**Kick-off: round die for the thick turret C station**

Sheet metal shops with thick turret punch presses wear out the fixed lower cutter of each punch and die set. They want a replacement round die that drops into the holder they own. This one works with a 41.76 mm (1.644 in) round punch.

**Fixed interfaces**
- Holder pocket: die outside diameter 88.90 mm, +0/-0.02. The pocket and its clamp screw act on the outside up to 20 mm above the pocket floor.
- Sheet line: 30.0 mm above the floor, ±0.05, with a new die.
- The punch goes 2.5 mm below the sheet line. Slugs leave through the holder, whose passage takes the station's largest, 50.8 mm.

**Targets**
- Punch 2.0 mm mild steel and 1.5 mm stainless, at up to 300 hits a minute, without slugs jamming.
- The die's own fit and run-out may put the opening no more than 0.03 mm off the pocket's axis.
- Allow at least 1.2 mm of resharpening in total. Users restore the height with shims.
- A moving sheet whose edge sags 5 mm must ride over the die without catching or being scratched, also after resharpening.
- It works in punching oil and is stored on a shelf.

**Volume and cost**
We expect 3,000 round dies a year for this station, in batches, with openings to order for punches up to 50.8 mm. Keep as much as possible common between sizes. This is a mid-priced consumable: cost matters, but edge life sells it.

We have general machining, grinding and spark erosion, and buy in forgings, castings, heat treatment and coatings.

## Design

**What a hit does to the die**

The punch cuts a line π × 41.76 = 131.2 mm long. With a shear strength of about 520 N/mm², 1.5 mm stainless needs 131.2 × 1.5 × 520 = 102 kN. Mild steel of 2.0 mm, at about 343 N/mm², needs 90 kN. Stainless therefore sets the load: 102 kN straight down, on a narrow band beside the cutting edge, up to 300 times a minute.

The outside diameter and height are given. What remains open is the passage for the slug, the shape of the top, the steel, and how the ring is made.

**One ring or an insert in a body**

A hard insert in a cheaper body would save tool steel. But it adds a ground fit between the edge and the pocket, and each such fit takes a share of the 0.03 mm allowed off centre. It also needs room: with the largest punch, the flat top leaves only about 10 mm a side for both insert wall and body. I make the die in one piece. The opening is round and central, so it needs no key to set its angle.

**One clearance for two sheets**

I choose 0.406 mm (0.016 in) in total, which makes the opening 42.16 mm. That is 20% of the thickness of 2.0 mm mild steel and 27% of 1.5 mm stainless, usual for the first and a little wide for the second, so one die serves the two sheets.

**Letting go of the slug**

A straight bore through the full height is the simplest to make. But the punch leaves each slug 2.5 mm down, so the remaining 27.5 mm would hold about 13 slugs of 2 mm, all gripping the wall.

Instead, only the top 4.7 mm is a straight land. It grips a fresh slug, to keep it from following the punch back up. In a new die the next hit leaves the upper 0.7 mm of a 1.5 mm slug in the land, and the hit after that pushes it out, with its top 5.5 mm down. From there it has 24.5 mm to fall, which takes √(2 × 0.0245 / 9.81) = 0.07 s, against 0.2 s between hits.

A 3.5 mm land would hold one slug at a time instead of two, but only by its upper 1 mm, and each grind shortens that. Once 1.0 mm was gone, the punch would push the slug right through the land, short of the 1.2 mm of sharpening asked. The 4.7 mm land keeps the full 1 mm of hold after 1.2 mm of grinding.

Below the land the bore opens to a 44.5 mm relief, 1.17 mm a side wider than the opening. The last 8 mm opens again to 52 mm. This slug doesn't need that width, but it clears the station's largest, and the same foot then serves most of the other openings.

**Backing up the edge**

A square step from land to relief would leave the edge on a 1.17 mm overhang. Take the load on a band 0.75 mm wide: 102,000 N over a 132.5 mm rim is 770 N per mm, acting 0.79 mm from the root of the overhang. After 1.2 mm of sharpening the lip is 3.5 mm thick, and simple bending gives 770 × 0.79 × 6 / 3.5² = 300 N/mm², at a sharp corner.

A cone at 30 degrees from the axis, 2.0 mm deep, brings the root section to 5.5 mm. The same sum gives about 120 N/mm². It only ranks the two shapes: the full stress at the cone's root, in compression, is estimated at 560 N/mm² at the sharpening limit and less when new, still to be tested. A 2 mm radius blends the cone into the relief.

**Lifting a sagging sheet**

The outer rim slopes down 7.5 mm from the top, at 40 degrees from the axis. Sharpening shortens this slope: after 1.2 mm is ground off and shimmed back, its foot lies 6.3 mm below the sheet line, still under the 5 mm sag.

A gentler ramp at 60 degrees from the axis would lift more easily. With friction of 0.15 it needs about 0.8 N of push per newton of lift, against 1.6 N for mine. But it cuts the flat top to 60 mm, which leaves 4.5 mm a side round the opening for a 50.8 mm punch. The steeper ramp keeps a 71.6 mm flat, or 10.2 mm a side there and 14.7 mm on this die.

A 5 mm radius carries the sheet from ramp to top, and a 0.8 mm radius joins ramp and wall. Below them the wall is a plain cylinder from 1 mm up to 22.2 mm, above the 20 mm that the holder uses.

**Steel and hardness**

The edge needs wear resistance, and the ring must keep its shape in hardening. D2 tool steel, through hardened to 58 to 60 HRC, does both. On the 0.75 mm band the load is 102,000 / 101 mm² = 1,010 N/mm², about half the steel's compressive yield of some 2,100 N/mm². A tougher steel such as A2 would resist chipping better but wear sooner, and edge life is what sells this die. A film of oil is enough against rust.

The seat carries little: 102,000 N on 3,757 mm² is 27 N/mm².

**Making 3,000 a year in mixed sizes**

Forged rings would need large lots of one blank. Sawn bar and a CNC lathe suit batches whose openings change.

- **Turning.** The first chucking cuts seat, wall and all bores. The passage widens towards the seat, so a boring bar reaches every step from that side. The second grips the plain wall and cuts top, ramp and blends.
- **Hardening.** A vacuum furnace with gas quench and two tempers. The outlet's inside corner has a 0.8 mm radius against quench cracks.
- **Grinding.** Seat, top, wall and land are ground, with 0.2 mm of stock a side. Growth of 0.1% and 0.1 mm out of round use up to 0.15 mm of it. The relief lets the wheel run out past the land. Grinding the top cuts into the crown radius and leaves a faint corner, which must be stoned round.

Ramp, cone, relief and outlet stay as turned and tempered. The mouths of relief and outlet are broken by 0.3 mm. The cutting edge is left square and sharp.

**Into the holder**

There is nothing to assemble, and there are no bought parts. The setter cleans die and pocket, lays a shim under a sharpened die, and lowers it in, helped by a 1 mm lead-in chamfer. He pushes it to the floor, tightens the clamp screw and bolts the holder down. Then he loads the punch and checks a trial hole for an even edge.

**Check against the brief**

- **Pocket and clamp:** met if the ground wall measures 88.88 to 88.90 mm. It is drawn at 88.89 mm, mid-tolerance, and plain to 22.2 mm, above the 20 mm needed.
- **Sheet line:** 30.0 mm when new, met if grinding of seat and top holds ±0.05 mm.
- **Off centre:** met if inspection holds the limits. The fit gives up to 0.01 mm, and 0.02 mm run-out of land to wall another 0.01 mm: 0.02 mm in all.
- **Both sheets at 300 hits a minute:** to be tested, for cracking, edge life and slug fall. The top face behind the edge works in tension, estimated at 420 to 610 N/mm² at the sharpening limit and about the same when new. A hard, wear-resistant steel is likelier to crack there than a tougher one. Before release, the fatigue strength of D2 at this hardness must be set against that tension; if it falls short, the ring needs a tougher steel. Stainless of 2.0 mm would need 136 kN and is outside the rating.
- **Resharpening:** met in size, with 1.2 mm in total. The land is then 4.7 - 1.2 = 3.5 mm deep, and the punch leaves the slug 2.5 mm down, so 1 mm of hold remains. The price is that a new die holds two slugs at a time, though far from the 13 of a straight bore, so the slug test must include both a new die and one ground by 1.2 mm. Slugs lifting with the punch, above all in thick oil, is to be tested.
- **Sagging sheet:** height met, 7.5 mm new and 6.3 mm at the sharpening limit. Catching and scratching are to be tested. The crown radius is only 1.8 mm high, so sharpening removes most of it, and the user must stone the corner round again.
- **Common parts:** partly met. The outside is common to all sizes. The outlet can be common too, but openings above about 49.7 mm then get less relief a side. Those sizes need their own slug test, or a wider outlet.
- **Oil and storage:** met with an oil film, which must be renewed.
- **Cost:** not costed. Bar, turning, hardening and grinding are still to be priced for the real batch sizes.

design.py (build123d, millimetres) builds the pieces and their assembly, and ends with product, the parts list, where each made piece names the folder of its shop programs. Its other words: bodies: what moves as one, the first standing still; order: each copy with the way it comes from, and how far; part_of: the larger machine; carries: the load of its use; yearly: how many are made in a year; spec: the ratings, loads, sizes and flows of such a product.

FILE: design.py
"""Round die for the C station of a thick turret punch press."""
from math import radians, tan

from build123d import *


POCKET_D = 88.9  # thick turret die holder C
PLAY = 0.01  # the wall lies in the middle of its +0/-0.02
OUTSIDE_D = POCKET_D - PLAY
HEIGHT = 30
PUNCH_D = 1.644 * IN
CLEARANCE = 0.016 * IN  # on the diameter, for 2 mm mild steel or 1.5 mm stainless
OPENING_D = PUNCH_D + CLEARANCE
LAND_DEPTH = 4.7  # 1.2 of it may be ground away in sharpening; the rest still holds a fresh slug
RELIEF_D = 44.5  # the slug falls free here
BACKING_ANGLE = 30  # from the axis: the cone from land to relief, which backs the cutting edge
BACKING_R = 2  # blends that cone into the relief
OUTLET_D = 52  # clears the station's largest slug
OUTLET_DEPTH = 8
ROOT_R = 0.8  # the outlet's inside corner, against quench cracks
EDGE_BREAK = 0.3  # mouths of relief and outlet
LEAD_IN = 1  # starts the die in the holder's pocket
RAMP_HEIGHT = 7.5  # the sheet rides up this slope
RAMP_ANGLE = 40  # from the axis
CROWN_R = 5  # blends the ramp into the top face
SHOULDER_R = 0.8  # blends the ramp into the wall
CUTTING_FORCE = 102000  # N, a flat punch in 1.5 mm stainless

LAND_Z = HEIGHT - LAND_DEPTH
RELIEF_Z = LAND_Z - (RELIEF_D - OPENING_D) / 2 / tan(radians(BACKING_ANGLE))
SHOULDER_Z = HEIGHT - RAMP_HEIGHT
CROWN_D = OUTSIDE_D - 2 * RAMP_HEIGHT * tan(radians(RAMP_ANGLE))


def corner(sketch, diameter, z):
    """The corner of a half section at that diameter and height."""
    return sketch.vertices().sort_by_distance((diameter / 2, z, 0))[0]


def make_die():
    with BuildPart() as die:
        with BuildSketch(Plane.XZ) as half:
            # Body: seat, wall, ramp and top face
            Polygon((0, 0), (OUTSIDE_D / 2, 0), (OUTSIDE_D / 2, SHOULDER_Z),
                    (CROWN_D / 2, HEIGHT), (0, HEIGHT), align=None)
            fillet(corner(half, CROWN_D, HEIGHT), CROWN_R)
            fillet(corner(half, OUTSIDE_D, SHOULDER_Z), SHOULDER_R)
            chamfer(corner(half, OUTSIDE_D, 0), LEAD_IN)

            # Slug passage: outlet, relief, backing cone and land, whose top rim is the cutting edge and stays sharp
            Polygon((0, 0), (OUTLET_D / 2, 0), (OUTLET_D / 2, OUTLET_DEPTH),
                    (RELIEF_D / 2, OUTLET_DEPTH), (RELIEF_D / 2, RELIEF_Z),
                    (OPENING_D / 2, LAND_Z), (OPENING_D / 2, HEIGHT), (0, HEIGHT), align=None, mode=Mode.SUBTRACT)
            fillet(corner(half, RELIEF_D, RELIEF_Z), BACKING_R)
            fillet(corner(half, OUTLET_D, OUTLET_DEPTH), ROOT_R)
            chamfer([corner(half, RELIEF_D, OUTLET_DEPTH), corner(half, OUTLET_D, 0)], EDGE_BREAK)
        revolve(axis=Axis.Z)
    return die.part


if __name__ == "__main__":
    assembly = Compound(children=[
        Location((0, 0, 0)) * make_die(),  # Die-1
    ])

product = {
    "name": "Thick turret round die, C station",
    "yearly": 3000,
    "part_of": "turret punch press",
    # Seat, top, wall and land are ground; ramp, cone, relief and outlet stay as turned and tempered
    "pieces": {"Die": {"folder": "die", "material": "tool steel D2", "finish": "ground steel"}},
    "bodies": {"die": ["Die-1"]},
    "order": [{"put": ["Die-1"]}],
    # The force bears on a narrow ring at the cutting edge, with the die clamped in its holder
    "carries": [{"on": ["Die-1"], "newtons": CUTTING_FORCE}],
    "spec": {
        "size": [OUTSIDE_D, OUTSIDE_D, HEIGHT],
        "grams": 1010,
        "mates": [["Die-1", "turret die C"]],
        "loads": [{"on": "Die-1", "newtons": CUTTING_FORCE, "way": [0, 0, -1]}],
    },
}
